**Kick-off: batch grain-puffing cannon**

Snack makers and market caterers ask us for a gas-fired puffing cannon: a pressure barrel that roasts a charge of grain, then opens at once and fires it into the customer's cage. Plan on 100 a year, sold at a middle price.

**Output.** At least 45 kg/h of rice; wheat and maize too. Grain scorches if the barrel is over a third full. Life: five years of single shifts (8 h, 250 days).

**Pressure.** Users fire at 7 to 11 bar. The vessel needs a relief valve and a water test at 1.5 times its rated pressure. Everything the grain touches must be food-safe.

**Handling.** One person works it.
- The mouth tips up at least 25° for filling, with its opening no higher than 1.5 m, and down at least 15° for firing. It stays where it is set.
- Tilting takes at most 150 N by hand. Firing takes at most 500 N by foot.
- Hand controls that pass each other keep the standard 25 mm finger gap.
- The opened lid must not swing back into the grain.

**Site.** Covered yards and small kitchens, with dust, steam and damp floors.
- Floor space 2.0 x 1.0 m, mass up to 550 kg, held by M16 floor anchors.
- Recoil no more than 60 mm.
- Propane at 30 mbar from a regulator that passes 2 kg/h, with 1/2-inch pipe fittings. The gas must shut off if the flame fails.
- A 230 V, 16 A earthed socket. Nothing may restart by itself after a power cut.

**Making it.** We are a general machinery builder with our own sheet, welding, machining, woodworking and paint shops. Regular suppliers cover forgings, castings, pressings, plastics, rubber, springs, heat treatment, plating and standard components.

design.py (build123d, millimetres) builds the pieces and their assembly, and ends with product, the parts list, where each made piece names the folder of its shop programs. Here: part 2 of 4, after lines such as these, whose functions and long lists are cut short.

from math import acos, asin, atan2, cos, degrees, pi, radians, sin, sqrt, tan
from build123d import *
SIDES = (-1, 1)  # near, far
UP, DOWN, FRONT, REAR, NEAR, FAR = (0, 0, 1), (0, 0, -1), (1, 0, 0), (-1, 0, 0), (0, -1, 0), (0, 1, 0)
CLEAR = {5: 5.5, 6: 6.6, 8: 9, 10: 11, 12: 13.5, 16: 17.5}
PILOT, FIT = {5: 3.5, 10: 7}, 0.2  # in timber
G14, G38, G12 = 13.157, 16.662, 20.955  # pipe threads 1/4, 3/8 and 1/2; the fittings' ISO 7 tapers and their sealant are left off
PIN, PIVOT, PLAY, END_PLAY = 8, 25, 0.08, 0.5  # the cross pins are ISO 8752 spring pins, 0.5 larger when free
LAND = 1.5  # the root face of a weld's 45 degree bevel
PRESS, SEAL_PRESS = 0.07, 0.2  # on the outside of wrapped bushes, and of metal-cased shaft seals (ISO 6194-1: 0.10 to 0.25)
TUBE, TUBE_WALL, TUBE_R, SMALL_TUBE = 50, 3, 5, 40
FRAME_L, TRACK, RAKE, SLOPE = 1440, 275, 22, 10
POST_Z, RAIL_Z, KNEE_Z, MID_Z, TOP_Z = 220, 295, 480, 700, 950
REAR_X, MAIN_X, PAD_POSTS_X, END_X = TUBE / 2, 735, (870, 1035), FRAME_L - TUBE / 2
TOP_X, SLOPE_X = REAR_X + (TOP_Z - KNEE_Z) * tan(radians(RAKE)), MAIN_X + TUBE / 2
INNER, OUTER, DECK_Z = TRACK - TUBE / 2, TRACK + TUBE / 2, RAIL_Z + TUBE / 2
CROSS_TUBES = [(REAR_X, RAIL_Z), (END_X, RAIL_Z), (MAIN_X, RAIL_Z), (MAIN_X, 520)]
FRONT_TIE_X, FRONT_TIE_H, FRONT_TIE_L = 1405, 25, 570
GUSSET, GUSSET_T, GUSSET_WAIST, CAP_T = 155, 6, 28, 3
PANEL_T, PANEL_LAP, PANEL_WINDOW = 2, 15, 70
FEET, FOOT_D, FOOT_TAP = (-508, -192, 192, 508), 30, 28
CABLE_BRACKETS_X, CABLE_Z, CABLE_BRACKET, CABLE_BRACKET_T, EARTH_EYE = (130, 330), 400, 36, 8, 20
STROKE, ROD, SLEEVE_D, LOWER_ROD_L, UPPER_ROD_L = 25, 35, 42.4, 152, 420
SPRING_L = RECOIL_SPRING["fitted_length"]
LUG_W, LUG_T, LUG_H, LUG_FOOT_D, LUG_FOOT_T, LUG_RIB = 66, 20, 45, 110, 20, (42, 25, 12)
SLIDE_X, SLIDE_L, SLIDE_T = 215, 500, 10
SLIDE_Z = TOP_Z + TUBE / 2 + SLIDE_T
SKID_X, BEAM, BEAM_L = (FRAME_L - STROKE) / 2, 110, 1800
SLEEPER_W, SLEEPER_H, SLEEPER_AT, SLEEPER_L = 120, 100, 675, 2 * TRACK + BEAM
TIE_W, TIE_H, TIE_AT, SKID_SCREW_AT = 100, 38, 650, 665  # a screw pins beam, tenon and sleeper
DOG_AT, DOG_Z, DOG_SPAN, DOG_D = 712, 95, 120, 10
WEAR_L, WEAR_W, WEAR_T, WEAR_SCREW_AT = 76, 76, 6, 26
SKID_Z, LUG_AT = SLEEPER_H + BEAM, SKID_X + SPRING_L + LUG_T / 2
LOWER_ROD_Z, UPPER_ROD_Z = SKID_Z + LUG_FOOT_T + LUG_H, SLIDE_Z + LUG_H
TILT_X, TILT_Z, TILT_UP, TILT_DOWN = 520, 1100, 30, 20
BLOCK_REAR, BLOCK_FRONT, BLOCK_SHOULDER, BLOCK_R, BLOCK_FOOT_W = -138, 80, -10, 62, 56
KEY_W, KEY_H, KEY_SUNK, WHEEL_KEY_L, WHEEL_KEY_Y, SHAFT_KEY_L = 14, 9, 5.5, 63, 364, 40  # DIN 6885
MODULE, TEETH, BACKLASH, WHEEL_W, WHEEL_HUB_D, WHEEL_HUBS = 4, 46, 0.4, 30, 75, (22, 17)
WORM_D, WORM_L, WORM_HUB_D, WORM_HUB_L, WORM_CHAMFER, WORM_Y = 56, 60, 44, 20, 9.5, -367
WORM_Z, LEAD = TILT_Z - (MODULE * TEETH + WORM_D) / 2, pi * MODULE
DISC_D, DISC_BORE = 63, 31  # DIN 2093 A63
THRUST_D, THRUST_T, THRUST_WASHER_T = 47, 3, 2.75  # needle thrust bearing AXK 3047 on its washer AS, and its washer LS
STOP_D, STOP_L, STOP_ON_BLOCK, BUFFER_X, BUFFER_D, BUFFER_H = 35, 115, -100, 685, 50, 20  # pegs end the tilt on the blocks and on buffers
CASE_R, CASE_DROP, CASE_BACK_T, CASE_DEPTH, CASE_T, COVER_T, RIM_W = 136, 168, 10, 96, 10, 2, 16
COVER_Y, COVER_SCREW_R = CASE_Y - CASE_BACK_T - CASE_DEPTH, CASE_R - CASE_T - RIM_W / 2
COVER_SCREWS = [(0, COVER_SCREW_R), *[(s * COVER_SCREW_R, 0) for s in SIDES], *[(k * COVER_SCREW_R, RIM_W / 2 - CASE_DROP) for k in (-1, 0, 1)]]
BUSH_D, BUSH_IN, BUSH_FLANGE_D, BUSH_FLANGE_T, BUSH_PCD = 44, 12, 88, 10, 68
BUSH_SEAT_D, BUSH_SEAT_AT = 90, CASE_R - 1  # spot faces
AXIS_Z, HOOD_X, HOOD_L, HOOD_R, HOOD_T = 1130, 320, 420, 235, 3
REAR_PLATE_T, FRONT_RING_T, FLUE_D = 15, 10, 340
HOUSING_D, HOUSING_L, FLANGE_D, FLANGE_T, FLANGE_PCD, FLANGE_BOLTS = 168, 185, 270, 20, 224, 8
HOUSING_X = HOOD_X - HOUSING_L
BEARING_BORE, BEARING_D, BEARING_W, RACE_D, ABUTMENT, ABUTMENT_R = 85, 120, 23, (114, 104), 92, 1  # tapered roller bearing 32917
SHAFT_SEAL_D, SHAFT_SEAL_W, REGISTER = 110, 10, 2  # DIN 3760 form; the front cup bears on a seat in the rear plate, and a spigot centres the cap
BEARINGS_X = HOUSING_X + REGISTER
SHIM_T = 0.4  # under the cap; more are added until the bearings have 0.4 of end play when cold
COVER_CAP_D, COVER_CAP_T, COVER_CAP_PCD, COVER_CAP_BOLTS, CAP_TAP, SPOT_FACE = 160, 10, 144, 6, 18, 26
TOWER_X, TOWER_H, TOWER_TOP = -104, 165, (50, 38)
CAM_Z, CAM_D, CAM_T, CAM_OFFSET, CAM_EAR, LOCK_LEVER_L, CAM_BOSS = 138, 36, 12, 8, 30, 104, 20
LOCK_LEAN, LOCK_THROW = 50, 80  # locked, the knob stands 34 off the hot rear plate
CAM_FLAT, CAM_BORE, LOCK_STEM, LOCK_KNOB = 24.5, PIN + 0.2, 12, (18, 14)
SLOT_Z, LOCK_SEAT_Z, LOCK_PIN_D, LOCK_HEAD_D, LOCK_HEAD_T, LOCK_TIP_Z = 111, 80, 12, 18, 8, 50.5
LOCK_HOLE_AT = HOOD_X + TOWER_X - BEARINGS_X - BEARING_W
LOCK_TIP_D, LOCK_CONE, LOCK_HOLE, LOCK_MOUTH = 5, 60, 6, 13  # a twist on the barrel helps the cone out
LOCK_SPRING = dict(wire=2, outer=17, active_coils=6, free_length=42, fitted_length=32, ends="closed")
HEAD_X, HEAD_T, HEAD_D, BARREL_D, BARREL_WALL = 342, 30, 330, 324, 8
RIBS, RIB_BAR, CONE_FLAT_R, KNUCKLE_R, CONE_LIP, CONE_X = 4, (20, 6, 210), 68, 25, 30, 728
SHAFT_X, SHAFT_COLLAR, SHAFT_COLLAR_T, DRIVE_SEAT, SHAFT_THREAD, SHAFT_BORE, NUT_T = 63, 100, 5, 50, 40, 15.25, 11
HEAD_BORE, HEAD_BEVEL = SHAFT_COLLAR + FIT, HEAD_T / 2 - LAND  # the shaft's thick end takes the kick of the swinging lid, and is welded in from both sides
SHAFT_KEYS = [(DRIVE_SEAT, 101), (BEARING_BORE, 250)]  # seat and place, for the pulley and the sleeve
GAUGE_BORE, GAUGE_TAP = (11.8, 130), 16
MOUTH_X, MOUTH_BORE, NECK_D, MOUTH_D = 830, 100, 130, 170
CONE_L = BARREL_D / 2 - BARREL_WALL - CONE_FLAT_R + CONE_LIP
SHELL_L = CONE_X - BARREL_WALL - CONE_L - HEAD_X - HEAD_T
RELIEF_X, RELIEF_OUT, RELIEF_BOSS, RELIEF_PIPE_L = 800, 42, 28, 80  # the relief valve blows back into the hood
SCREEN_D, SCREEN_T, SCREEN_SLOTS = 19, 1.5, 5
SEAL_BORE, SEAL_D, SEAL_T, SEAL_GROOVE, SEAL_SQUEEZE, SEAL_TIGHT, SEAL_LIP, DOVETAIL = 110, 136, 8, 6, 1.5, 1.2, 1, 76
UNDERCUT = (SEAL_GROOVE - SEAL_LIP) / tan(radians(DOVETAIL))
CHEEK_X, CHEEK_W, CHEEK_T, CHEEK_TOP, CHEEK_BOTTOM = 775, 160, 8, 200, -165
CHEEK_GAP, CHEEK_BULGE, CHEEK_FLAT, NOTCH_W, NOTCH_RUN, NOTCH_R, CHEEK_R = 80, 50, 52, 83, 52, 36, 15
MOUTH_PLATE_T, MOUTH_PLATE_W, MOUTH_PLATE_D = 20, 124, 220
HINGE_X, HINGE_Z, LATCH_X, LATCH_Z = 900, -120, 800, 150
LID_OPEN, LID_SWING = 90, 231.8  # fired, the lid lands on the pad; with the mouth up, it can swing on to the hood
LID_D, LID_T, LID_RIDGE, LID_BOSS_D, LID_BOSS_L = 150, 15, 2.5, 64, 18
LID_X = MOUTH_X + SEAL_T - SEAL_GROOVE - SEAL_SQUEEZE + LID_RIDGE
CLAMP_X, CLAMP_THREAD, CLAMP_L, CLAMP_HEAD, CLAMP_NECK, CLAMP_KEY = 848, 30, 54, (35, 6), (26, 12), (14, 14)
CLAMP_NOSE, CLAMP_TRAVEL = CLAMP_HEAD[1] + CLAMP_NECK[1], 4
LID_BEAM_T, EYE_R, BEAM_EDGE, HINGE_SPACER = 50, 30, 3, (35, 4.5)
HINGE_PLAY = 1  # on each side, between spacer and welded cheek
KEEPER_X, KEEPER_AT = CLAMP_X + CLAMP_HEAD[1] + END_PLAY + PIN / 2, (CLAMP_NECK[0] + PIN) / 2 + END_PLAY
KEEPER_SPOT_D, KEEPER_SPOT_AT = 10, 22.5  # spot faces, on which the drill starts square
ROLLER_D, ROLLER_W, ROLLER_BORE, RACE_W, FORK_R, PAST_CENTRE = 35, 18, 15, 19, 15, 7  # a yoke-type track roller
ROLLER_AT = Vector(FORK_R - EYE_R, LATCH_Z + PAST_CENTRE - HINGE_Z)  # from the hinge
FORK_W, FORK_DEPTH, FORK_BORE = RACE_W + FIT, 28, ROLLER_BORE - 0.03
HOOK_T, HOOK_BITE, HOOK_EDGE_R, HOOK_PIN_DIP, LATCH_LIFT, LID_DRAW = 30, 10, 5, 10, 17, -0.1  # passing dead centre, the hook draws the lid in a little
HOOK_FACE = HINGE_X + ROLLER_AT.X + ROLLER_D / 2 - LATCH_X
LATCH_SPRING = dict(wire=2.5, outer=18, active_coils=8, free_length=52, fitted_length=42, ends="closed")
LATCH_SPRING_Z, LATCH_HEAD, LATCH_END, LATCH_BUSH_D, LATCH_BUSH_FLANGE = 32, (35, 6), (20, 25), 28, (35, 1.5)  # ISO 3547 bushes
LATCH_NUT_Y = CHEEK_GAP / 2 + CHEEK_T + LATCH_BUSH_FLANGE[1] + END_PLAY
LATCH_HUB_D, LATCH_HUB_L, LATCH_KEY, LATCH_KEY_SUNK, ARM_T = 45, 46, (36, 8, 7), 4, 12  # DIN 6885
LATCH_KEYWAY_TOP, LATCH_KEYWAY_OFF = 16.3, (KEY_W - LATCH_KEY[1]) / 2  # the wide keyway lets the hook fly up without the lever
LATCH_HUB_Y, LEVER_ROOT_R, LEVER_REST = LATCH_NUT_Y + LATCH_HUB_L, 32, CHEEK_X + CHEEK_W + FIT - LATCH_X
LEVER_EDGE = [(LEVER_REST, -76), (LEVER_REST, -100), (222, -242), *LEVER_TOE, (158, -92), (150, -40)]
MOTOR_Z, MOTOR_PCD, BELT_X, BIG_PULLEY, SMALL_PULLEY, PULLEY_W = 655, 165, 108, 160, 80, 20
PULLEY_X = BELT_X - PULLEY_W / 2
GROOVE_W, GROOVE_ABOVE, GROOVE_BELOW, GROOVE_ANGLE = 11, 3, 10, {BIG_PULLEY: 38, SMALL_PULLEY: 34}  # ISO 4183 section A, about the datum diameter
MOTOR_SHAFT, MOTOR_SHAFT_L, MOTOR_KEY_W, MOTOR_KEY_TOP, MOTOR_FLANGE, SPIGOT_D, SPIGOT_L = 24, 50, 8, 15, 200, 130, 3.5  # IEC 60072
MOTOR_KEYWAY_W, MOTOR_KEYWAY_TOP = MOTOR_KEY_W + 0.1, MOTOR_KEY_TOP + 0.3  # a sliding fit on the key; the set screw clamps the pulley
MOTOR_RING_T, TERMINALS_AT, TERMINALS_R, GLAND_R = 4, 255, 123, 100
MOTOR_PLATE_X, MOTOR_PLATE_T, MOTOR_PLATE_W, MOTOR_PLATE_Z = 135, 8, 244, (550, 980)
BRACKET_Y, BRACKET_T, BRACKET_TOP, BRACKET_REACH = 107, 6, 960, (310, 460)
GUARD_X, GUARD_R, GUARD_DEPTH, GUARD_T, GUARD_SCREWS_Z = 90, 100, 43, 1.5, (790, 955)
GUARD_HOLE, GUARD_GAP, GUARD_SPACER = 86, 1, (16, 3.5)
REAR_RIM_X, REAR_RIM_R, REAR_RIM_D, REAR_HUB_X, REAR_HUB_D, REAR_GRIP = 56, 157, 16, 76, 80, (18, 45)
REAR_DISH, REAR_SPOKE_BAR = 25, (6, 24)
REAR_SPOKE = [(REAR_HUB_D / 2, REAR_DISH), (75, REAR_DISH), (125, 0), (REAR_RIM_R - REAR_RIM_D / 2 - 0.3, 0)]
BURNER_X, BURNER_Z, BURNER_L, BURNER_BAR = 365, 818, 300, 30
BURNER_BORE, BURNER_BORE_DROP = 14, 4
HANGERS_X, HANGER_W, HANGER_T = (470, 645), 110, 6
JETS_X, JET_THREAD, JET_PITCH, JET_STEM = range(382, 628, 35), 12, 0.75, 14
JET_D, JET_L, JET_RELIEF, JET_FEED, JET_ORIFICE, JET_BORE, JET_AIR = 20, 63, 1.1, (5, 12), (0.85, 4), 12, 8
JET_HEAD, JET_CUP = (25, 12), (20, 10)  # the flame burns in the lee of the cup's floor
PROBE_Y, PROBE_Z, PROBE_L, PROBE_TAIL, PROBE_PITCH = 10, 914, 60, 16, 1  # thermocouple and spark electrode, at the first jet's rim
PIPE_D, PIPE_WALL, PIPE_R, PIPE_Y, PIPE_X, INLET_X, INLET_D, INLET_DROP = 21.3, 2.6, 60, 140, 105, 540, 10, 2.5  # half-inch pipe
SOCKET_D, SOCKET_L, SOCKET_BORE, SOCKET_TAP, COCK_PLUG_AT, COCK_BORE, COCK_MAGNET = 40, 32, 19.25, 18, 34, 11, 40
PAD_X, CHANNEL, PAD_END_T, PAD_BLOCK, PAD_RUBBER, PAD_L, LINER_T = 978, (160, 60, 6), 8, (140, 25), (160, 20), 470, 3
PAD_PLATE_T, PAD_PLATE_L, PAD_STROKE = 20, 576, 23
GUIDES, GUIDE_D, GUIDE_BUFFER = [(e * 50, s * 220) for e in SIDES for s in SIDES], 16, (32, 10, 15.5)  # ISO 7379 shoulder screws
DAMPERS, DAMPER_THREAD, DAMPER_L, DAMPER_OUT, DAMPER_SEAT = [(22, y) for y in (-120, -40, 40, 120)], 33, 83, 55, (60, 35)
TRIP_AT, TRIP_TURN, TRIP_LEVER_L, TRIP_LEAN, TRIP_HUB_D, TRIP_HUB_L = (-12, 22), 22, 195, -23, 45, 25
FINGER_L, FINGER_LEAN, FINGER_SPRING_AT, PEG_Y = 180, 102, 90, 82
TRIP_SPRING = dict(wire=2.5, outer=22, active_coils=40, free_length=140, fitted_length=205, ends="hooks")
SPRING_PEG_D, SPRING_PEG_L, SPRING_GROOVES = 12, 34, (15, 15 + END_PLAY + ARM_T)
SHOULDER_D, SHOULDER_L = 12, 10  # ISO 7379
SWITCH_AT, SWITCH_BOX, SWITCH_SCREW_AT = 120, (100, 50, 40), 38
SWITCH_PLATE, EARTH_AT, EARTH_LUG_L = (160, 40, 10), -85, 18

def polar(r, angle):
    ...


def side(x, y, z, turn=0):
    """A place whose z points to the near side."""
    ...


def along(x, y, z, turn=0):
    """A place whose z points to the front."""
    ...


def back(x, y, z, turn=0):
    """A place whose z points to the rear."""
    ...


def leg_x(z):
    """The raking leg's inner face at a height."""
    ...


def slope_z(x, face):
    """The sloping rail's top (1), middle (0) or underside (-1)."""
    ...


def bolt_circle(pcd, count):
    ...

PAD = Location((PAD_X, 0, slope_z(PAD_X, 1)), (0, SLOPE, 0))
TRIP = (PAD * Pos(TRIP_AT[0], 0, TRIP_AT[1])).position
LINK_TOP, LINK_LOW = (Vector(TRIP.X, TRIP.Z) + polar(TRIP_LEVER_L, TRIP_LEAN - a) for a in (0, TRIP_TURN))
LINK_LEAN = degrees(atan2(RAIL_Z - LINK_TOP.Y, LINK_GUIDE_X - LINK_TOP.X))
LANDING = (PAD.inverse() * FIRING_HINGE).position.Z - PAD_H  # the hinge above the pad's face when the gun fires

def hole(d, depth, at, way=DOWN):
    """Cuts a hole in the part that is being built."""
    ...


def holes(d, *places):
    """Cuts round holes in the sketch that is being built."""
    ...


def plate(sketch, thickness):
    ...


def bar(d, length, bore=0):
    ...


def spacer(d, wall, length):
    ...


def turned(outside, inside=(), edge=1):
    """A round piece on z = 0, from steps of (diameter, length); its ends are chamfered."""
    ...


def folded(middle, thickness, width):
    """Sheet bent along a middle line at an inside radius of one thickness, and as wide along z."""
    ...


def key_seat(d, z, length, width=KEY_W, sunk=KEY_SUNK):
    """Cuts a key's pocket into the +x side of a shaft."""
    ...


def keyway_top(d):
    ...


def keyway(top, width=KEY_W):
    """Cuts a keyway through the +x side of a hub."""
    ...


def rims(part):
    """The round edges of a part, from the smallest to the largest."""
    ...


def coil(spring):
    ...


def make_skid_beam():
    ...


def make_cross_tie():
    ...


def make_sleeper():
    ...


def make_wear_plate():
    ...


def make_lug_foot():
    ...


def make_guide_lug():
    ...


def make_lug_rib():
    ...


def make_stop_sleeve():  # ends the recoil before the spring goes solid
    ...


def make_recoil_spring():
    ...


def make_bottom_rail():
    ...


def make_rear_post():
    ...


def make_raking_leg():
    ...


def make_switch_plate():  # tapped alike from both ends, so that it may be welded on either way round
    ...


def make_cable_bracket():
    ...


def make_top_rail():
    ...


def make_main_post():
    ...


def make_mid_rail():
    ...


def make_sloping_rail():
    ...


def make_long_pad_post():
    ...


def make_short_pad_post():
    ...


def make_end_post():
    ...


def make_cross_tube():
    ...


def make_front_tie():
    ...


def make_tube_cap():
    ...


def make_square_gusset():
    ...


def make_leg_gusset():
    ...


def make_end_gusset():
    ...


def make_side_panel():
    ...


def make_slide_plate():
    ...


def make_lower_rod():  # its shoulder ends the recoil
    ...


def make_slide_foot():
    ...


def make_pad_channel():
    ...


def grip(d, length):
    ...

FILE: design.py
def make_shim():
    with BuildSketch() as sketch:
        Circle(COVER_CAP_D / 2)
        holes(BEARING_D + END_PLAY, (0, 0))
        holes(CLEAR[8], *bolt_circle(COVER_CAP_PCD, COVER_CAP_BOLTS))
    return plate(sketch, SHIM_T)


def make_lock_cam():
    with BuildSketch() as sketch:
        with Locations((CAM_OFFSET, 0)):
            Circle(CAM_D / 2)
        with Locations(Rot(Z=LOCK_THROW - 90) * Pos(CAM_FLAT)):
            Rectangle(CAM_D, CAM_D, align=(Align.MIN, Align.CENTER), mode=Mode.SUBTRACT)
        for angle in (180 + LOCK_LEAN, LOCK_THROW - LOCK_LEAN):  # two ears meet the slot's floor
            SlotCenterPoint(polar(CAM_EAR / 2, angle), (0, 0), 8)
        Rectangle(CAM_BOSS, 14, rotation=90 + LOCK_LEAN, align=(Align.MIN, Align.CENTER))
        holes(CAM_BORE, (0, 0))
    return plate(sketch, CAM_T)


def make_lock_lever():
    return turned([(LOCK_STEM, LOCK_LEVER_L - LOCK_KNOB[1]), LOCK_KNOB])


def make_lock_pin():
    d, length = LOCK_PIN_D - 0.1, CAM_Z - CAM_D / 2 - LOCK_HEAD_T - LOCK_TIP_Z
    with BuildPart() as part:
        add(turned([(d, length), (LOCK_HEAD_D, LOCK_HEAD_T)]))
        with BuildSketch(Plane.XZ):
            Polygon((LOCK_TIP_D / 2, 0), (d / 2, 0), (d / 2, (d - LOCK_TIP_D) / 2 / tan(radians(LOCK_CONE / 2))), align=None)
        revolve(mode=Mode.SUBTRACT)
    return part.part


def make_lock_spring():
    return coil(LOCK_SPRING)


# Burner

def make_burner_manifold():
    with BuildPart() as part:
        with BuildSketch():
            Rectangle(BURNER_BAR, BURNER_BAR)
            holes(BURNER_BORE, (0, -BURNER_BORE_DROP))
        extrude(amount=BURNER_L)
        for x in JETS_X:
            hole(JET_THREAD, BURNER_BAR, (0, -BURNER_BORE_DROP, x - BURNER_X), FAR)
        hole(INLET_D, BURNER_BAR, (0, -INLET_DROP, INLET_X - BURNER_X), FRONT)
    return part.part


def make_burner_cap():
    with BuildSketch() as sketch:
        RectangleRounded(BURNER_BAR - 2, BURNER_BAR - 2, TUBE_R - 1)
    return plate(sketch, CAP_T)


def make_burner_hanger():
    with BuildSketch() as sketch:
        RectangleRounded(HANGER_W, 2 * BURNER_BAR, 8)
        Rectangle(HANGER_W, HANGER_W, align=(Align.CENTER, Align.MIN))
        holes(2 * HOOD_R, (0, AXIS_Z - BURNER_Z))
        Rectangle(BURNER_BAR + 0.3, BURNER_BAR + 0.3, mode=Mode.SUBTRACT)
    return plate(sketch, HANGER_T)


def make_burner_jet():
    with BuildPart() as part:
        add(turned([(JET_THREAD, JET_STEM - JET_RELIEF), (JET_THREAD - 1, JET_RELIEF), (JET_D, JET_L), JET_HEAD],
                   [JET_FEED, JET_ORIFICE, (JET_BORE, JET_STEM + JET_L + JET_HEAD[1] - JET_FEED[1] - JET_ORIFICE[1] - JET_CUP[1]), JET_CUP]))
        hole(JET_AIR, JET_D, (JET_D / 2, 0, JET_STEM + 10), REAR)
    return part.part


def make_gas_pipe():
    with BuildPart() as part:
        with BuildLine():
            FilletPolyline((0, 0), (INLET_X - PIPE_X, 0), (INLET_X - PIPE_X, BURNER_BAR / 2 - PIPE_Y), radius=PIPE_R)
        with BuildSketch(Plane.YZ):
            Circle(PIPE_D / 2)
            holes(PIPE_D - 2 * PIPE_WALL, (0, 0))
        sweep()
    return part.part


def make_gas_socket():  # G1/2 for the cock
    with BuildPart() as part:
        add(turned([(SOCKET_D, SOCKET_L)], edge=0.5))
        Hole(SOCKET_BORE / 2)
        hole(G12, SOCKET_TAP, (0, 0, 0), UP)
    return part.part


# Drive

def make_motor_bracket():
    rear, low = MOTOR_PLATE_X + MOTOR_PLATE_T, MOTOR_PLATE_Z[0]
    under_hood = AXIS_Z - sqrt(HOOD_R**2 - BRACKET_Y**2)
    with BuildSketch(Pos(-HOOD_X, -MOTOR_Z)) as sketch:
        Polygon((rear, low), (BRACKET_REACH[0], low), (BRACKET_REACH[1], under_hood), (HOOD_X, under_hood), (HOOD_X, BRACKET_TOP), (rear, BRACKET_TOP), align=None)
    return plate(sketch, BRACKET_T)


def make_motor_plate():  # an ear for the gas pipe on each side, so that either face may go to the front
    low, high = (z - MOTOR_Z for z in MOTOR_PLATE_Z)
    with BuildSketch() as sketch:
        with Locations((0, (low + high) / 2)):
            RectangleRounded(MOTOR_PLATE_W, high - low, 5)
        SlotCenterPoint((0, BURNER_Z - MOTOR_Z), (PIPE_Y, BURNER_Z - MOTOR_Z), 44)
        holes(PIPE_D + 0.3, *[(s * PIPE_Y, BURNER_Z - MOTOR_Z) for s in SIDES])
        holes(8, *[(0, z - MOTOR_Z) for z in GUARD_SCREWS_Z])
        holes(60, (0, 0))
        with Locations(*bolt_circle(MOTOR_PCD, 4)):  # IEC flange FT165, slotted to tension the belt
            SlotCenterToCenter(24, CLEAR[10], rotation=90, mode=Mode.SUBTRACT)
    return plate(sketch, MOTOR_PLATE_T)


def make_motor_ring():  # takes the flange's spigot, so that the motor can slide on its plate
    with BuildSketch() as sketch:
        Circle(MOTOR_FLANGE / 2)
        holes(SPIGOT_D + END_PLAY, (0, 0))
        holes(CLEAR[10], *bolt_circle(MOTOR_PCD, 4))
    return plate(sketch, MOTOR_RING_T)


def vee(datum_d, below, above):
    """The belt's section, as (radius, height) corners."""
    return [(datum_d / 2 + r, s * (GROOVE_W / 2 + r * tan(radians(GROOVE_ANGLE[datum_d] / 2)))) for r, s in ((-below, -1), (above, -1), (above, 1), (-below, 1))]


def pulley(datum_d, hub_d, length, bore):
    with BuildPart() as part:
        add(turned([(datum_d + 2 * GROOVE_ABOVE, PULLEY_W), (hub_d, length - PULLEY_W)], [(bore, length)]))
        with BuildSketch(Plane.XZ), Locations((0, PULLEY_W / 2)):
            Polygon(*vee(datum_d, GROOVE_BELOW, GROOVE_ABOVE + 1), align=None)
        revolve(mode=Mode.SUBTRACT)
    return part.part


def make_barrel_pulley():
    with BuildPart() as part:
        add(pulley(BIG_PULLEY, ABUTMENT, BEARINGS_X - PULLEY_X, DRIVE_SEAT))
        keyway(keyway_top(DRIVE_SEAT))
    return part.part


def make_motor_pulley():
    with BuildPart() as part:
        add(pulley(SMALL_PULLEY, 50, PULLEY_W + 15, MOTOR_SHAFT))
        keyway(MOTOR_KEYWAY_TOP, MOTOR_KEYWAY_W)
        hole(8, 25, (0, 25, PULLEY_W + 7), NEAR)
    return part.part

def guard_corners():
    """The flat middle of the belt guard, about the barrel's axis."""
    r = (GUARD_R - 2 * GUARD_T) / cos(radians(22.5))
    return [polar(r, 22.5 + 45 * k) + (0, (MOTOR_Z - AXIS_Z) * (k > 3)) for k in range(8)]


def make_belt_guard():
    corners, middle = guard_corners(), GUARD_T / 2
    with BuildPart() as part:
        with BuildSketch():
            Polygon(*corners, align=None)
            holes(GUARD_HOLE, (0, 0))
            holes(CLEAR[8], *[(0, z - AXIS_Z) for z in GUARD_SCREWS_Z])
        extrude(amount=GUARD_T)
        for a, b in zip(corners, corners[1:] + corners[:1]):
            with Locations(Plane((a + b) / 2, x_dir=(b - a).cross(Vector(UP)), z_dir=a - b)):
                add(folded([(-5, middle), (3 * middle, middle), (3 * middle, GUARD_DEPTH)], GUARD_T, (b - a).length - GUARD_GAP))
    return part.part


def make_guard_back():  # closes the guard above the motor plate
    with BuildSketch() as sketch:
        RegularPolygon(GUARD_R, 8, major_radius=False, rotation=22.5)
        Rectangle(2 * GUARD_R, AXIS_Z - GUARD_SCREWS_Z[0] + 20, align=(Align.CENTER, Align.MAX))
        holes(COVER_CAP_D + 1, (0, 0))
        holes(CLEAR[8], *[(0, z - AXIS_Z) for z in GUARD_SCREWS_Z])
    return plate(sketch, GUARD_T)


def make_guard_spacer():
    return spacer(*GUARD_SPACER, MOTOR_PLATE_X - GUARD_X - 2 * GUARD_T)


def make_rear_hub():
    with BuildPart() as part:
        add(turned([(REAR_HUB_D, PULLEY_X - REAR_HUB_X)], [(DRIVE_SEAT, PULLEY_X - REAR_HUB_X)]))
        keyway(keyway_top(DRIVE_SEAT))
    return part.part


def make_rear_spoke():
    return folded(REAR_SPOKE, *REAR_SPOKE_BAR)


def make_rear_rim():
    with BuildPart() as part:
        Torus(REAR_RIM_R, REAR_RIM_D / 2)
    return part.part


def make_rear_grip():
    return grip(*REAR_GRIP)


# Barrel and closure

def make_barrel_shaft():
    length, abutment = HEAD_X + HEAD_T - SHAFT_X, BEARINGS_X + HOUSING_L
    with BuildPart() as part:
        add(turned([(SHAFT_THREAD, NUT_T + 2), (SHAFT_THREAD - 3, 3), (DRIVE_SEAT - PLAY, BEARINGS_X - SHAFT_X - NUT_T - 4), (BEARING_BORE, HOUSING_L - 1),
                    (ABUTMENT, HEAD_X - SHAFT_COLLAR_T - abutment), (SHAFT_COLLAR, SHAFT_COLLAR_T + HEAD_T)],
                   [(G14, GAUGE_TAP), (GAUGE_BORE[0], GAUGE_BORE[1] - GAUGE_TAP),  # G1/4 for the gauge
                    (SHAFT_BORE, length - GAUGE_BORE[1] - GAUGE_TAP), (G38, GAUGE_TAP)]))  # G3/8 for the filter that keeps grain out of the bore
        fillet(rims(part)[-4].sort_by(Axis.Z)[-1], ABUTMENT_R)  # at the front cone, where the shaft is bent hardest
        chamfer(rims(part)[-3].sort_by(Axis.Z)[0], 1)  # leads the seal's lip on
        for d, x in SHAFT_KEYS:
            key_seat(d, x - SHAFT_X, SHAFT_KEY_L)
    return part.part


def make_shaft_sleeve():
    length = HOUSING_L - 2 * BEARING_W
    with BuildPart() as part:
        add(turned([(SHAFT_COLLAR, length)], [(BEARING_BORE + 0.1, length)]))
        keyway(keyway_top(BEARING_BORE))
        with Locations(Plane((0, SHAFT_COLLAR / 2, LOCK_HOLE_AT), z_dir=FAR)):
            CounterSinkHole(LOCK_HOLE / 2, LOCK_MOUTH / 2, SHAFT_COLLAR / 2, LOCK_CONE)
    return part.part


def make_barrel_head():
    with BuildPart() as part:
        add(bar(HEAD_D, HEAD_T, HEAD_BORE))
        chamfer(rims(part)[0], HEAD_BEVEL)
    return part.part


def make_barrel_shell():
    with BuildPart() as part:
        add(spacer(BARREL_D, BARREL_WALL, SHELL_L))
        chamfer(rims(part)[-1], BARREL_WALL - LAND)
    return part.part


def make_barrel_rib():
    with BuildPart() as part:
        Box(*RIB_BAR, align=(Align.CENTER, Align.CENTER, Align.MIN))
    return part.part


def cone_inside():
    """The cone's inner face, as a line of (r, z)."""
    r = BARREL_D / 2 - BARREL_WALL
    return FilletPolyline((MOUTH_BORE / 2, 0), (CONE_FLAT_R, 0), (r, CONE_L - CONE_LIP), (r, CONE_L), radius=KNUCKLE_R).wire()


def make_barrel_cone():
    wall = Face(cone_inside().offset_2d(BARREL_WALL, side=Side.RIGHT))
    with BuildPart() as part:
        with BuildSketch(Plane.XZ):
            add(wall)
        revolve()
    return part.part


def make_mouth():
    length = MOUTH_X - CONE_X
    with BuildPart() as part:
        add(turned([(NECK_D, CHEEK_X - CONE_X), (MOUTH_D, MOUTH_X - CHEEK_X)], [(MOUTH_BORE, length)], edge=0))
        chamfer(part.edges().group_by(Axis.Z)[-1], 1)
        chamfer(part.edges().group_by(Axis.Z)[0].sort_by(SortBy.RADIUS)[-1], (NECK_D - MOUTH_BORE) / 2 - LAND)
        add(Pos(Z=length) * bar(SEAL_D, -SEAL_GROOVE, SEAL_BORE), mode=Mode.SUBTRACT)
        with BuildSketch(Plane.XZ), Locations((0, length)):  # a dovetail, so that the blast can't pull the seal out
            Polygon((SEAL_D / 2, -SEAL_LIP), (SEAL_BORE / 2, -SEAL_LIP), (SEAL_BORE / 2 - UNDERCUT, -SEAL_GROOVE), (SEAL_D / 2 + UNDERCUT, -SEAL_GROOVE), align=None)
        revolve(mode=Mode.SUBTRACT)
        hole(SOCKET_BORE, MOUTH_D, (0, 0, RELIEF_X - CONE_X), FRONT)
        hole(G12, SOCKET_TAP, (MOUTH_D / 2, 0, RELIEF_X - CONE_X), REAR)  # G1/2 for the relief valve
    return part.part


def make_relief_screen():  # flush in the port, it keeps grain off the valve, and every shot blows it clean
    with BuildSketch() as sketch:
        Circle(SCREEN_D / 2)
        for y in ((2 * k + 1 - SCREEN_SLOTS) * SCREEN_T for k in range(SCREEN_SLOTS)):
            with Locations((0, y)):
                SlotOverall(int(2 * sqrt((SCREEN_D / 2 - SCREEN_T) ** 2 - y**2)), SCREEN_T, mode=Mode.SUBTRACT)
    return plate(sketch, SCREEN_T)


def make_mouth_seal():
    return bar(SEAL_D + SEAL_TIGHT, SEAL_T, SEAL_BORE - SEAL_TIGHT)


def make_mouth_plate():
    with BuildSketch() as sketch:
        with Locations((0, (CHEEK_TOP + CHEEK_BOTTOM) / 2)):
            RectangleRounded(MOUTH_PLATE_W, CHEEK_TOP - CHEEK_BOTTOM, 10)
        Circle(MOUTH_PLATE_D / 2)
        holes(NECK_D + 0.2, (0, 0))
    return plate(sketch, MOUTH_PLATE_T)


def cheek_middle():
    """The middle line of the far cheek, as (y, z)."""
    y, z = (CHEEK_GAP + CHEEK_T) / 2, CHEEK_FLAT + CHEEK_BULGE
    return [(y, CHEEK_BOTTOM), (y, -z), (y + CHEEK_BULGE, -CHEEK_FLAT), (y + CHEEK_BULGE, CHEEK_FLAT), (y, z), (y, CHEEK_TOP)]


def make_far_cheek():
    crest = cheek_middle()[2][0]
    with BuildPart() as part:
        add(Pos(Z=CHEEK_W / 2) * folded(cheek_middle(), CHEEK_T, CHEEK_W))
        ends = part.edges().filter_by(Axis.X).group_by(Axis.Z)[-1].sort_by(Axis.Y)
        fillet([ends[0], ends[-1]], CHEEK_R)
        with Locations((crest, 0, 0)):
            Box(CHEEK_BULGE, 2 * (CHEEK_FLAT + CHEEK_T), 2 * NOTCH_W, mode=Mode.SUBTRACT)
        with BuildSketch(*[Plane((crest, s * CHEEK_FLAT, 0), x_dir=UP, z_dir=(1, s, 0)) for s in SIDES]):
            RectangleRounded(2 * NOTCH_W, 2 * NOTCH_RUN, NOTCH_R)
        extrude(amount=CHEEK_T, both=True, mode=Mode.SUBTRACT)
        for d, x, z in ((PIVOT, HINGE_X, HINGE_Z), (LATCH_BUSH_D, LATCH_X, LATCH_Z)):
            hole(d, crest, (0, z, x - CHEEK_X), FRONT)
    return part.part


def make_near_cheek():
    return mirror(make_far_cheek(), Plane.YZ)


def make_lid():
    top, ridge_r = LID_T + LID_BOSS_L, (SEAL_BORE + SEAL_D) / 4
    with BuildPart() as part:
        add(turned([(LID_D, LID_T), (LID_BOSS_D, LID_BOSS_L)]))
        with BuildSketch(Plane.XZ), Locations((ridge_r, 0)):  # the V-edge that presses into the seal
            Polygon((-1, -LID_RIDGE), (1, -LID_RIDGE), (1 + LID_RIDGE, 0), (-1 - LID_RIDGE, 0), align=None)
        revolve()
        hole(CLAMP_HEAD[0] + END_PLAY, LID_X + top - CLAMP_X, (0, 0, top))
        for s in SIDES:  # two pins behind the screw's head let it turn in the lid
            hole(PIN, LID_BOSS_D, (-LID_BOSS_D / 2, s * KEEPER_AT, KEEPER_X - LID_X), FRONT)
            hole(KEEPER_SPOT_D, LID_BOSS_D, (KEEPER_SPOT_AT, s * KEEPER_AT, KEEPER_X - LID_X), FRONT)
    return part.part


def make_clamp_screw():  # backed off while the hook drops over the beam, then tightened with a key to squeeze the seal
    flats, depth = CLAMP_KEY
    top = CLAMP_NOSE + CLAMP_L
    with BuildPart() as part:
        add(turned([CLAMP_HEAD, CLAMP_NECK, (CLAMP_THREAD, CLAMP_L)], edge=1.5))
        hole(flats, depth + 4, (0, 0, top))
        with BuildSketch(Plane.XY.offset(top)):
            RegularPolygon(flats / 2, 6, major_radius=False)
        extrude(amount=-depth, mode=Mode.SUBTRACT)
    return part.part


def beam_blank():
    taper = radians(TILT_DOWN + LID_OPEN - 90 - SLOPE)  # its back lands flat on the pad
    fork = [ROLLER_AT + polar(FORK_R, angle) for angle in (0, 90, 180)]
    knee, toe = (Vector(x, (LANDING / cos(taper) - x) / tan(taper)) for x in (EYE_R, fork[0].X))
    with BuildSketch() as sketch:
        with BuildLine():
            ThreePointArc((-EYE_R, 0), (0, -EYE_R), (EYE_R, 0))
            Polyline((EYE_R, 0), knee, toe, fork[0])
            ThreePointArc(*fork)
            Line(fork[-1], (-EYE_R, 0))
        make_face()
        fillet(sketch.vertices().sort_by_distance(toe)[0], 40)
    return plate(sketch, LID_BEAM_T)


def fork_slot():
    """The roller's slot, on the beam's inner face."""
    return back(-EYE_R, ROLLER_AT.Y, 0) * SlotOverall(2 * FORK_DEPTH, FORK_W)


def make_lid_beam():
    slot = fork_slot()
    with BuildPart() as part:
        add(beam_blank())
        chamfer(part.faces().filter_by(Plane.XY).edges(), BEAM_EDGE)  # spares the pad
        Hole(PIVOT / 2)
        hole(FORK_BORE, LID_BEAM_T, ROLLER_AT + (0, 0, LID_BEAM_T / 2))
        extrude(slot, amount=-2 * EYE_R, mode=Mode.SUBTRACT)
        hole(CLAMP_THREAD, 2 * EYE_R, (-EYE_R, -HINGE_Z, 0), FRONT)
        hole(PIN, 2 * EYE_R, (-EYE_R, 0, 0), FRONT)
    return part.part


def make_roller_pin():
    return turned([(ROLLER_BORE, LID_BEAM_T)])


def make_hinge_pin():
    with BuildPart() as part:
        add(turned([(PIVOT - PLAY, CHEEK_GAP + 2 * CHEEK_T)]))
        hole(PIN, PIVOT, (PIVOT / 2, 0, CHEEK_GAP / 2 + CHEEK_T), REAR)
    return part.part


def make_hinge_spacer():
    return spacer(*HINGE_SPACER, (CHEEK_GAP - LID_BEAM_T) / 2 - HINGE_PLAY)


def make_latch_hook():
    wall, tooth, throat = CHEEK_X - LATCH_X, Vector(HOOK_FACE, PAST_CENTRE - HOOK_BITE), Vector(HOOK_FACE, PAST_CENTRE + ROLLER_D / 2 + 2.5)
    ramp, nose, gullet = tooth + (8, 0), tooth + (32, 24), (60, throat.Y)  # the closing roller lifts it by the ramp
    horn = Vector(wall, 43).rotate(Axis.Z, -LATCH_LIFT)  # heel and horn meet the mouth plate, shut and open
    with BuildPart() as part:
        with BuildSketch() as sketch:
            Polygon(tooth, ramp, nose, (nose.X, 34), (nose.X - 14, horn.Y), horn, (wall + 1, -1), (wall, -18), (wall, -26), (20, -26), gullet, throat, align=None)
            for corner, radius in ((tooth, HOOK_EDGE_R), (ramp, HOOK_EDGE_R), (throat, 12), (gullet, 20)):
                fillet(sketch.vertices().sort_by_distance(corner)[0], radius)
            holes(PIVOT, (0, 0))
        extrude(amount=HOOK_T / 2, both=True)
        hole(PIN, 80, polar(-30, -HOOK_PIN_DIP), polar(1, -HOOK_PIN_DIP))  # its pin is driven in under the tooth
        hole(LATCH_SPRING["outer"] + 2, LATCH_SPRING["fitted_length"], (wall, LATCH_SPRING_Z, 0), FRONT)
    return part.part


def make_latch_shaft():
    with BuildPart() as part:
        with Locations((0, 0, -LATCH_HUB_Y - END_PLAY - LATCH_HEAD[1])):
            add(turned([LATCH_HEAD, (PIVOT - PLAY, END_PLAY + LATCH_HUB_Y + LATCH_NUT_Y), LATCH_END], edge=2))
        hole(PIN, PIVOT, (PIVOT / 2, 0, 0), REAR)
        key_seat(PIVOT, LATCH_HUB_L / 2 - LATCH_HUB_Y, *LATCH_KEY[:2], LATCH_KEY_SUNK)
    return part.part


def make_latch_hub():
    with BuildPart() as part:
        add(bar(LATCH_HUB_D, LATCH_HUB_L, PIVOT))
        with Locations((0, LATCH_KEYWAY_OFF)):
            keyway(LATCH_KEYWAY_TOP)
    return part.part


def make_latch_lever():  # it rests on the far cheek's edge; cranked so, it turns 10 clear of the pad and the resting peg at any tilt
    with BuildSketch() as sketch:
        Polygon(polar(LEVER_ROOT_R, -110), *LEVER_EDGE, polar(LEVER_ROOT_R, 65), align=None)
        fillet([v for v in sketch.vertices() if v.X > LEVER_ROOT_R], 4)
        Circle(LEVER_ROOT_R)
        holes(LATCH_HUB_D + FIT, (0, 0))
    return plate(sketch, ARM_T)


def make_latch_spring():
    return coil(LATCH_SPRING)


# Bought parts

def hexagon(flats, height, bore=0):
    with BuildPart() as part:
        with BuildSketch():
            RegularPolygon(flats / 2, 6, major_radius=False)
            if bore:
                holes(bore, (0, 0))
        extrude(amount=height)
    return part.part


def screw(d, length, head):
    with BuildPart() as part:
        add([head, bar(d, -length)])
    return part.part


def bolt(d, length):
    return screw(d, length, hexagon(*{8: (13, 5.3), 10: (16, 6.4), 12: (18, 7.5), 16: (24, 10)}[d]))


def wood_screw(d, length):
    with BuildPart() as part:
        with BuildSketch(Plane.XZ):
            Polygon((0, 0), (0, -length), (d / 2, 1.2 * d - length), (d / 2, -d / 2), (d, 0), align=None)
        revolve()
    return part.part


def key(length, width=KEY_W, height=KEY_H):
    with BuildPart() as part:
        with BuildSketch():
            SlotOverall(length, width)
        extrude(amount=height)
    return part.part


def spring_pin(d, length):
    with BuildPart() as part:
        add(spacer(d, {8: 1.5, 12: 2.5}[d], length))
        Box(d, 1, length, align=(Align.MIN, Align.CENTER, Align.MIN), mode=Mode.SUBTRACT)
    return part.part


def shoulder_screw(d, length):
    thread, head = {12: ((10, 16), (18, 9)), 16: ((12, 18), (24, 11))}[d]
    return screw(*thread, turned([(d, length), head], edge=0))


def make_shaft_nut():
    with BuildPart() as part:
        add(bar(58, NUT_T, SHAFT_THREAD))
        with PolarLocations(29, 4):
            Box(5, 6, 2 * NUT_T, mode=Mode.SUBTRACT)
    return part.part


def make_disc_springs():
    return bar(DISC_D, BUSH_SEAT_AT - BUSH_IN - THRUST_T - THRUST_WASHER_T - WORM_HUB_L - WORM_L / 2, DISC_BORE)


def make_shaft_seal():
    with BuildPart() as part:
        with BuildSketch(Plane.XZ), Locations((ABUTMENT / 2, 0)):
            wide = (SHAFT_SEAL_D + SEAL_PRESS - ABUTMENT) / 2
            Polygon((1, 0), (wide, 0), (wide, SHAFT_SEAL_W), (1, SHAFT_SEAL_W), (0, SHAFT_SEAL_W / 2), align=None)
        revolve()
    return part.part


def make_latch_bush():
    return turned([LATCH_BUSH_FLANGE, (LATCH_BUSH_D + PRESS, 10)], [(PIVOT, LATCH_BUSH_FLANGE[1] + 10)], edge=0)


def probe(tip):
    """A thermocouple or electrode, screwed in along -z."""
    with BuildPart() as part:
        add([screw(8, REAR_PLATE_T, hexagon(10, 6)), bar(5, PROBE_TAIL), bar(6, -0.6 * PROBE_L), bar(tip, -PROBE_L)])
    return part.part

def make_damper():
    """Along z from the tip of its rod; the rod's button lands on its collar."""
    collar = PAD_STROKE + 12
    with BuildPart() as part:
        add(Pos(Z=collar) * turned([(30, DAMPER_OUT - collar), (DAMPER_THREAD, DAMPER_L)], [(10.1, 60)], edge=0))
        add(Pos(Z=CHANNEL[1] + DAMPER_SEAT[1]) * bar(40, 6.5))
    return part.part


def make_damper_rod():
    return turned([(25, 12), (10, 55)], edge=0)


def make_timber_dog():
    with BuildPart() as part:
        with BuildLine() as path:
            FilletPolyline(*[(0, y, s * DOG_SPAN / 2) for y, s in ((40, -1), (-DOG_D / 2, -1), (-DOG_D / 2, 1), (40, 1))], radius=0.8 * DOG_D)
        with BuildSketch(Plane(path.line @ 0, z_dir=FAR)):
            Circle(DOG_D / 2)
        sweep()
    return part.part


def bearing_ring(seat_d, gap):
    """A tapered ring whose race is widest at z = 0."""
    with BuildPart() as part:
        with BuildSketch(Plane.XZ) as half:
            Polygon((seat_d / 2, 0), (RACE_D[0] / 2 + gap, 0), (RACE_D[1] / 2 + gap, BEARING_W), (seat_d / 2, BEARING_W), align=None)
            chamfer(half.vertices().sort_by_distance((seat_d / 2, BEARING_W))[0], ABUTMENT_R)
        revolve()
    return part.part


def make_belt():
    centres, big, small = AXIS_Z - MOTOR_Z, BIG_PULLEY / 2, SMALL_PULLEY / 2
    lean = -degrees(asin((big - small) / centres))
    a, b, c, d = polar(big, lean), polar(big, 180 - lean), polar(small, 180 - lean) + (0, -centres), polar(small, lean) + (0, -centres)
    with BuildPart() as part:
        with BuildLine():
            ThreePointArc(a, (0, big), b)
            Line(b, c)
            ThreePointArc(c, (0, -centres - small), d)
            Line(d, a)
        with BuildSketch(Plane.XZ.rotated((0, 0, lean))):
            Polygon(*vee(BIG_PULLEY, 5, GROOVE_ABOVE), align=None)
        sweep()
    return part.part


def make_gear_motor():
    with BuildPart() as part:
        with Locations((0, 0, -SPIGOT_L)):
            add(turned([(SPIGOT_D, SPIGOT_L), (MOTOR_FLANGE, 15), (150, 106), (136, 165), (164, 86)], [(MOTOR_SHAFT + 0.1, 40 + SPIGOT_L)], edge=0))
        fillet(part.edges().sort_by(Axis.Z)[-1], 18)
        with Locations((0, 0, 203.5)), PolarLocations(72, 20):
            Box(14, 4, 165)
        with Locations((-TERMINALS_R, 0, TERMINALS_AT)):
            Box(56, 70, 60, align=(Align.MIN, Align.CENTER, Align.CENTER))
        add(side(-GLAND_R, -35, TERMINALS_AT) * bar(20, 20))
        hole(6, 12, (-TERMINALS_R, 0, TERMINALS_AT), FRONT)
        for p in bolt_circle(MOTOR_PCD, 4):
            hole(10, 20, p, UP)
    return part.part


def make_motor_shaft():
    with BuildPart() as part:
        add(bar(MOTOR_SHAFT, MOTOR_SHAFT_L + 40))
        add(Location((MOTOR_KEY_TOP - 7, 0, 23), (0, 90, 0)) * key(40, MOTOR_KEY_W, 7))
    return part.part


def make_gauge():
    with BuildPart() as part:
        with Locations(Location((0, 0, 38), (0, 90, 0))):
            Cylinder(31.5, 32)
        fillet(part.edges().filter_by(GeomType.CIRCLE).sort_by(Axis.X)[-1], 18)
        add(screw(G14, 12, hexagon(17, 10)))
        hole(56, 3, (-16, 0, 38), FRONT)
    return part.part


def make_filter_plug():
    with BuildPart() as part:
        add(screw(G38, 11, hexagon(19, 8)))
        Hole(5)
    return part.part


def make_relief_valve():
    with BuildPart() as part:
        add([screw(G12, 14, hexagon(27, 12)), turned([(24, 22), (32, 38), (20, 16)]), back(0, 0, RELIEF_OUT) * bar(28, RELIEF_BOSS)])
        hole(G12, SOCKET_TAP, (-RELIEF_BOSS, 0, RELIEF_OUT), FRONT)
    return part.part


def make_gas_cock():
    with BuildPart() as part:
        add([screw(G12, 14, hexagon(24, 10)), turned([(22, 52), (14, 30)], edge=0)])
        with Locations((0, 0, COCK_PLUG_AT)):
            Sphere(17)
        add(back(0, 0, COCK_PLUG_AT) * bar(18, COCK_MAGNET))  # its magnet unit and igniter
        hole(COCK_BORE, 96, (0, 0, 82))
        hole(18, 30, (20, 0, COCK_PLUG_AT), REAR)
    return part.part


def make_cock_handle():
    with BuildPart() as part:
        add(Pos(Z=-10) * bar(17.95, 32))
        with BuildSketch(Plane.XY.offset(20)):
            SlotOverall(52, 10)
        extrude(amount=14)
        hole(COCK_BORE, 20, (-10, 0, 0), FRONT)
    return part.part


def make_switch_box():
    length, width, height = SWITCH_BOX
    with BuildPart() as part:
        with BuildSketch():
            RectangleRounded(length, width, 4)
        extrude(amount=height)
        fillet(part.edges().group_by(Axis.Z)[-1], 2)
        hole(30, 8, (0, 0, height))
        for s in SIDES:
            add(back(-length / 2, s * 12, height / 2) * hexagon(19, 18))
            with Locations((s * SWITCH_SCREW_AT, 0, height)):
                CounterBoreHole(CLEAR[5] / 2, 5, 6)
    return part.part


def make_switch_knob():
    with BuildPart() as part:
        add([bar(29.6, 8), key(28, 7, 15)])
    return part.part


def gland(d):
    neck, cap, bore = {12: (12, (16.8, 16.5), 4), 16: (15.2, (21.3, 19.5), 10)}[d]
    with BuildPart() as part:
        add([screw(d, 8, hexagon(d + 3, 3.5)), turned([(neck, 5.5), cap], edge=3)])
        Hole(bore / 2)
    return part.part


def make_earth_lug():
    with BuildPart() as part:
        with BuildSketch():
            Circle(6)
            Rectangle(EARTH_LUG_L, 5, align=(Align.MIN, Align.CENTER))
            holes(6.4, (0, 0))
        extrude(amount=1)
        add(back(EARTH_LUG_L, 0, 3) * bar(5.5, 8))
    return part.part


def make_mains_plug():
    with BuildPart() as part:
        add(turned([(16, 25), (36, 35)]))
        for s in SIDES:
            add(Pos(s * 9.5, 0, 60) * bar(4.8, 19))
    return part.part


if __name__ == "__main__":
    def copies(piece, places):
        return [place * piece for place in places]

    def pair(piece, x, z, lean=0, y=TRACK):
        """A tube in both side frames, leaning from upright toward the front."""
        return [Location((x, s * y, z), (0, lean, 0)) * piece for s in SIDES]

    def flat_pair(piece, x, y, z, turn=0):
        return [side(x, s * y, z, turn) * piece for s in SIDES]

    def on_axis(x, turn=0):
        return along(x, 0, AXIS_Z, turn)

    def corners(x, z):
        """The four corners of the skid, each turned to face outward."""
        return [Location((SKID_X + e * x, s * TRACK, z), (0, 0, 90 - 90 * e)) for e in SIDES for s in SIDES]

    def case(x, y, z, turn=0):
        return side(TILT_X + x, y, TILT_Z + z, turn)

    def sunk(d, depth=KEY_SUNK):
        """A key's place in a shaft along z."""
        return Location((d / 2 - depth, 0, 0), (0, 90, 0))

    feet = [Pos(FRAME_L / 2 + x, s * TRACK) for s in SIDES for x in FEET]
    wear_plates = [foot * Pos(-STROKE / 2, 0, SKID_Z) for foot in feet]
    upper_lugs_x = (TILT_X + BLOCK_REAR - SPRING_L - LUG_T / 2, TILT_X + BLOCK_FRONT + LUG_T / 2)
    spring_seats = [(x - SPRING_L, s * TRACK, z) for x, z in ((0, LOWER_ROD_Z), (TILT_X + BLOCK_REAR, UPPER_ROD_Z)) for s in SIDES]
    gusset_y, lever_y = OUTER - TUBE_R - GUSSET_T / 2, -OUTER - END_PLAY - TRIP_HUB_L - ARM_T
    link = side(LINK_TOP.X, lever_y - SHOULDER_L / 2, LINK_TOP.Y, LINK_LEAN)
    finger = side(TRIP.X, OUTER + END_PLAY + ARM_T / 2, TRIP.Z, FINGER_LEAN)
    finger_peg = (finger * Pos(FINGER_SPRING_AT, 0, -ARM_T / 2)).position
    spring_end = finger_peg + (-PIN / 2, SPRING_GROOVES[0], 0)
    spring_start = spring_end - (TRIP_SPRING["fitted_length"], 0, 0)
    bushes = [back(TILT_X - BUSH_SEAT_AT + BUSH_IN, WORM_Y, WORM_Z), along(TILT_X + BUSH_SEAT_AT - BUSH_IN, WORM_Y, WORM_Z)]
    thrust_washers = [place * Pos(Z=-THRUST_T - THRUST_WASHER_T) for place in bushes]
    cover_screws = [case(x, COVER_Y - COVER_T, z) for x, z in COVER_SCREWS]
    worm_end, wheel_end = WORM_L / 2 + WORM_HUB_L, WORM_Y - WHEEL_W / 2 - WHEEL_HUBS[1]
    tower_x, latch_z = HOOD_X + TOWER_X, AXIS_Z + LATCH_Z
    latch_shaft, roller = side(LATCH_X, 0, latch_z, -HOOK_PIN_DIP), side(HINGE_X, 0, AXIS_Z + HINGE_Z) * Pos(ROLLER_AT)
    relief, probes = Location((RELIEF_X, MOUTH_D / 2, AXIS_Z), (-90, 0, 0)), [back(HOOD_X, s * PROBE_Y, PROBE_Z) for s in SIDES]
    switch = Location((REAR_X, -TRACK, KNEE_Z), (0, RAKE - 90, 0)) * Pos(SWITCH_AT, 0, TUBE / 2 + SWITCH_PLATE[2])
    cable_eyes = [Vector(x, INNER - PANEL_T - CABLE_BRACKET, CABLE_Z) for x in CABLE_BRACKETS_X]
    pad_plate = PAD * Pos(Z=CHANNEL[1])
    guides, dampers = ([pad_plate * Location(at, (180, 0, 0)) for at in places] for places in (GUIDES, DAMPERS))
    pad_springs = [PAD * Pos(*at, CHANNEL[2]) for at in GUIDES]
    cock_x, motor_x = PIPE_X - SOCKET_L, MOTOR_PLATE_X + MOTOR_PLATE_T + MOTOR_RING_T
    motor_bolts = [back(MOTOR_PLATE_X, p.X, MOTOR_Z + p.Y) for p in bolt_circle(MOTOR_PCD, 4)]
    earths = [switch * Pos(EARTH_AT), side(motor_x + TERMINALS_AT, -TERMINALS_R, MOTOR_Z, -90)]
    bearings = [on_axis(BEARINGS_X + HOUSING_L - BEARING_W), back(BEARINGS_X + BEARING_W, 0, AXIS_Z)]
    cap_face = HOUSING_X - SHIM_T - COVER_CAP_T
    plug_at = (520, -60, 18)

    assembly = Compound(children=[
        *copies(make_sleeper(), [Location((SKID_X + e * SLEEPER_AT, 0, SLEEPER_H / 2), (0, 0, 90 - 90 * e)) for e in SIDES]),  # Sleeper
        *pair(make_skid_beam(), SKID_X, SKID_Z - BEAM / 2),  # Skid beam
        *copies(make_cross_tie(), [Location((SKID_X + e * TIE_AT, 0, SKID_Z - BEAM / 2), (0, 0, 90 - 90 * e)) for e in SIDES]),  # Cross tie
        *copies(wood_screw(10, 180), corners(SKID_SCREW_AT, SKID_Z)),  # Skid screw
        *copies(make_timber_dog(), [Location((SKID_X + e * DOG_AT, s * SLEEPER_L / 2, DOG_Z), (0, 0, 90 + 90 * s)) for s in SIDES for e in SIDES]),  # Timber dog
        *copies(make_wear_plate(), wear_plates),  # Wear plate
        *copies(wood_screw(5, 40), [place * Pos(0, s * WEAR_SCREW_AT, WEAR_T) for place in wear_plates for s in SIDES]),  # Plate screw
        *copies(make_lug_foot(), corners(LUG_AT, SKID_Z)),  # Lug foot
        *copies(make_guide_lug(), [place * along(0, 0, 0) for place in corners(LUG_AT, LOWER_ROD_Z)]),  # Guide lug
        *copies(make_guide_lug(), [along(x, s * TRACK, UPPER_ROD_Z) for x in upper_lugs_x for s in SIDES]),  # Guide lug
        *copies(make_lug_rib(), [place * side(LUG_T / 2, 0, LUG_FOOT_T) for place in corners(LUG_AT, SKID_Z)]),  # Lug rib
        *copies(bar(50, -3, 17), corners(LUG_AT, SLEEPER_H)),  # Timber washer
        *copies(bolt(16, 130), [place * Rot(X=180) for place in corners(LUG_AT, SLEEPER_H - 3)]),  # Lug bolt

        *pair(make_bottom_rail(), TUBE, RAIL_Z, 90),  # Bottom rail
        *pair(make_rear_post(), REAR_X, POST_Z),  # Rear post
        *pair(make_raking_leg(), REAR_X, KNEE_Z, RAKE),  # Raking leg
        switch * Pos(Z=-SWITCH_PLATE[2] / 2) * make_switch_plate(),  # Switch plate-1
        *pair(make_top_rail(), TOP_X, TOP_Z, 90),  # Top rail
        *pair(make_main_post(), MAIN_X, DECK_Z),  # Main post
        *pair(make_mid_rail(), leg_x(MID_Z), MID_Z, 90),  # Mid rail
        *pair(make_sloping_rail(), SLOPE_X, MID_Z, 90 + SLOPE),  # Sloping rail
        *pair(make_long_pad_post(), PAD_POSTS_X[0], DECK_Z, y=TRACK + 3),  # Long pad post
        *pair(make_short_pad_post(), PAD_POSTS_X[1], DECK_Z, y=TRACK + 3),  # Short pad post
        *pair(make_end_post(), END_X, POST_Z),  # End post
        *copies(make_cross_tube(), [side(x, INNER, z) for x, z in CROSS_TUBES]),  # Cross tube
        side(FRONT_TIE_X, FRONT_TIE_L / 2, slope_z(FRONT_TIE_X, 1), -SLOPE) * Pos(0, FRONT_TIE_H / 2) * make_front_tie(),  # Front tie-1
        *pair(make_tube_cap(), SLOPE_X + CAP_T / 2, TOP_Z, 90),  # Tube cap
        *pair(make_tube_cap(), FRAME_L + CAP_T / 2, slope_z(FRAME_L, 0), 90),  # Tube cap
        *flat_pair(make_square_gusset(), TUBE, gusset_y, DECK_Z),  # Square gusset
        *flat_pair(make_square_gusset(), MAIN_X - TUBE / 2, gusset_y, TOP_Z - TUBE / 2, 180),  # Square gusset
        *flat_pair(make_leg_gusset(), leg_x(TOP_Z - TUBE / 2), gusset_y, TOP_Z - TUBE / 2),  # Leg gusset
        *flat_pair(make_end_gusset(), FRAME_L - TUBE, gusset_y, DECK_Z),  # End gusset
        *flat_pair(make_side_panel(), MAIN_X, INNER - PANEL_T / 2, KNEE_Z),  # Side panel
        *copies(make_cable_bracket(), [along(*at, 90) for at in cable_eyes]),  # Cable bracket
        *copies(gland(16), [along(*at) * Pos(Z=CABLE_BRACKET_T / 2) for at in cable_eyes]),  # Cable gland
        *copies(gland(12), [back(x - CABLE_BRACKET_T / 2, y + EARTH_EYE, z) for x, y, z in cable_eyes]),  # Earth gland
        *pair(screw(10, 28, bar(BUFFER_D, BUFFER_H)), BUFFER_X, SLIDE_Z),  # Tilt buffer
        *pair(make_slide_plate(), SLIDE_X + SLIDE_L / 2, SLIDE_Z - SLIDE_T / 2),  # Slide plate
        *pair(make_lower_rod(), 0, LOWER_ROD_Z, -90),  # Lower rod
        *pair(make_lower_rod(), FRAME_L, LOWER_ROD_Z, 90),  # Lower rod
        *copies(make_recoil_spring(), [along(*seat) for seat in spring_seats]),  # Recoil spring
        *copies(make_stop_sleeve(), [along(*seat) for seat in spring_seats[2:]]),  # Stop sleeve
        *copies(make_slide_foot(), [foot * Pos(Z=SKID_Z + WEAR_T) for foot in feet]),  # Slide foot
        *copies(bar(16, -80), [foot * Pos(Z=DECK_Z + 53) for foot in feet]),  # Foot stud
        *copies(hexagon(24, 19.6, 16), [foot * Pos(Z=DECK_Z) for foot in feet]),  # Foot nut

        PAD * side(0, 0, 0) * make_pad_channel(),  # Pad channel-1
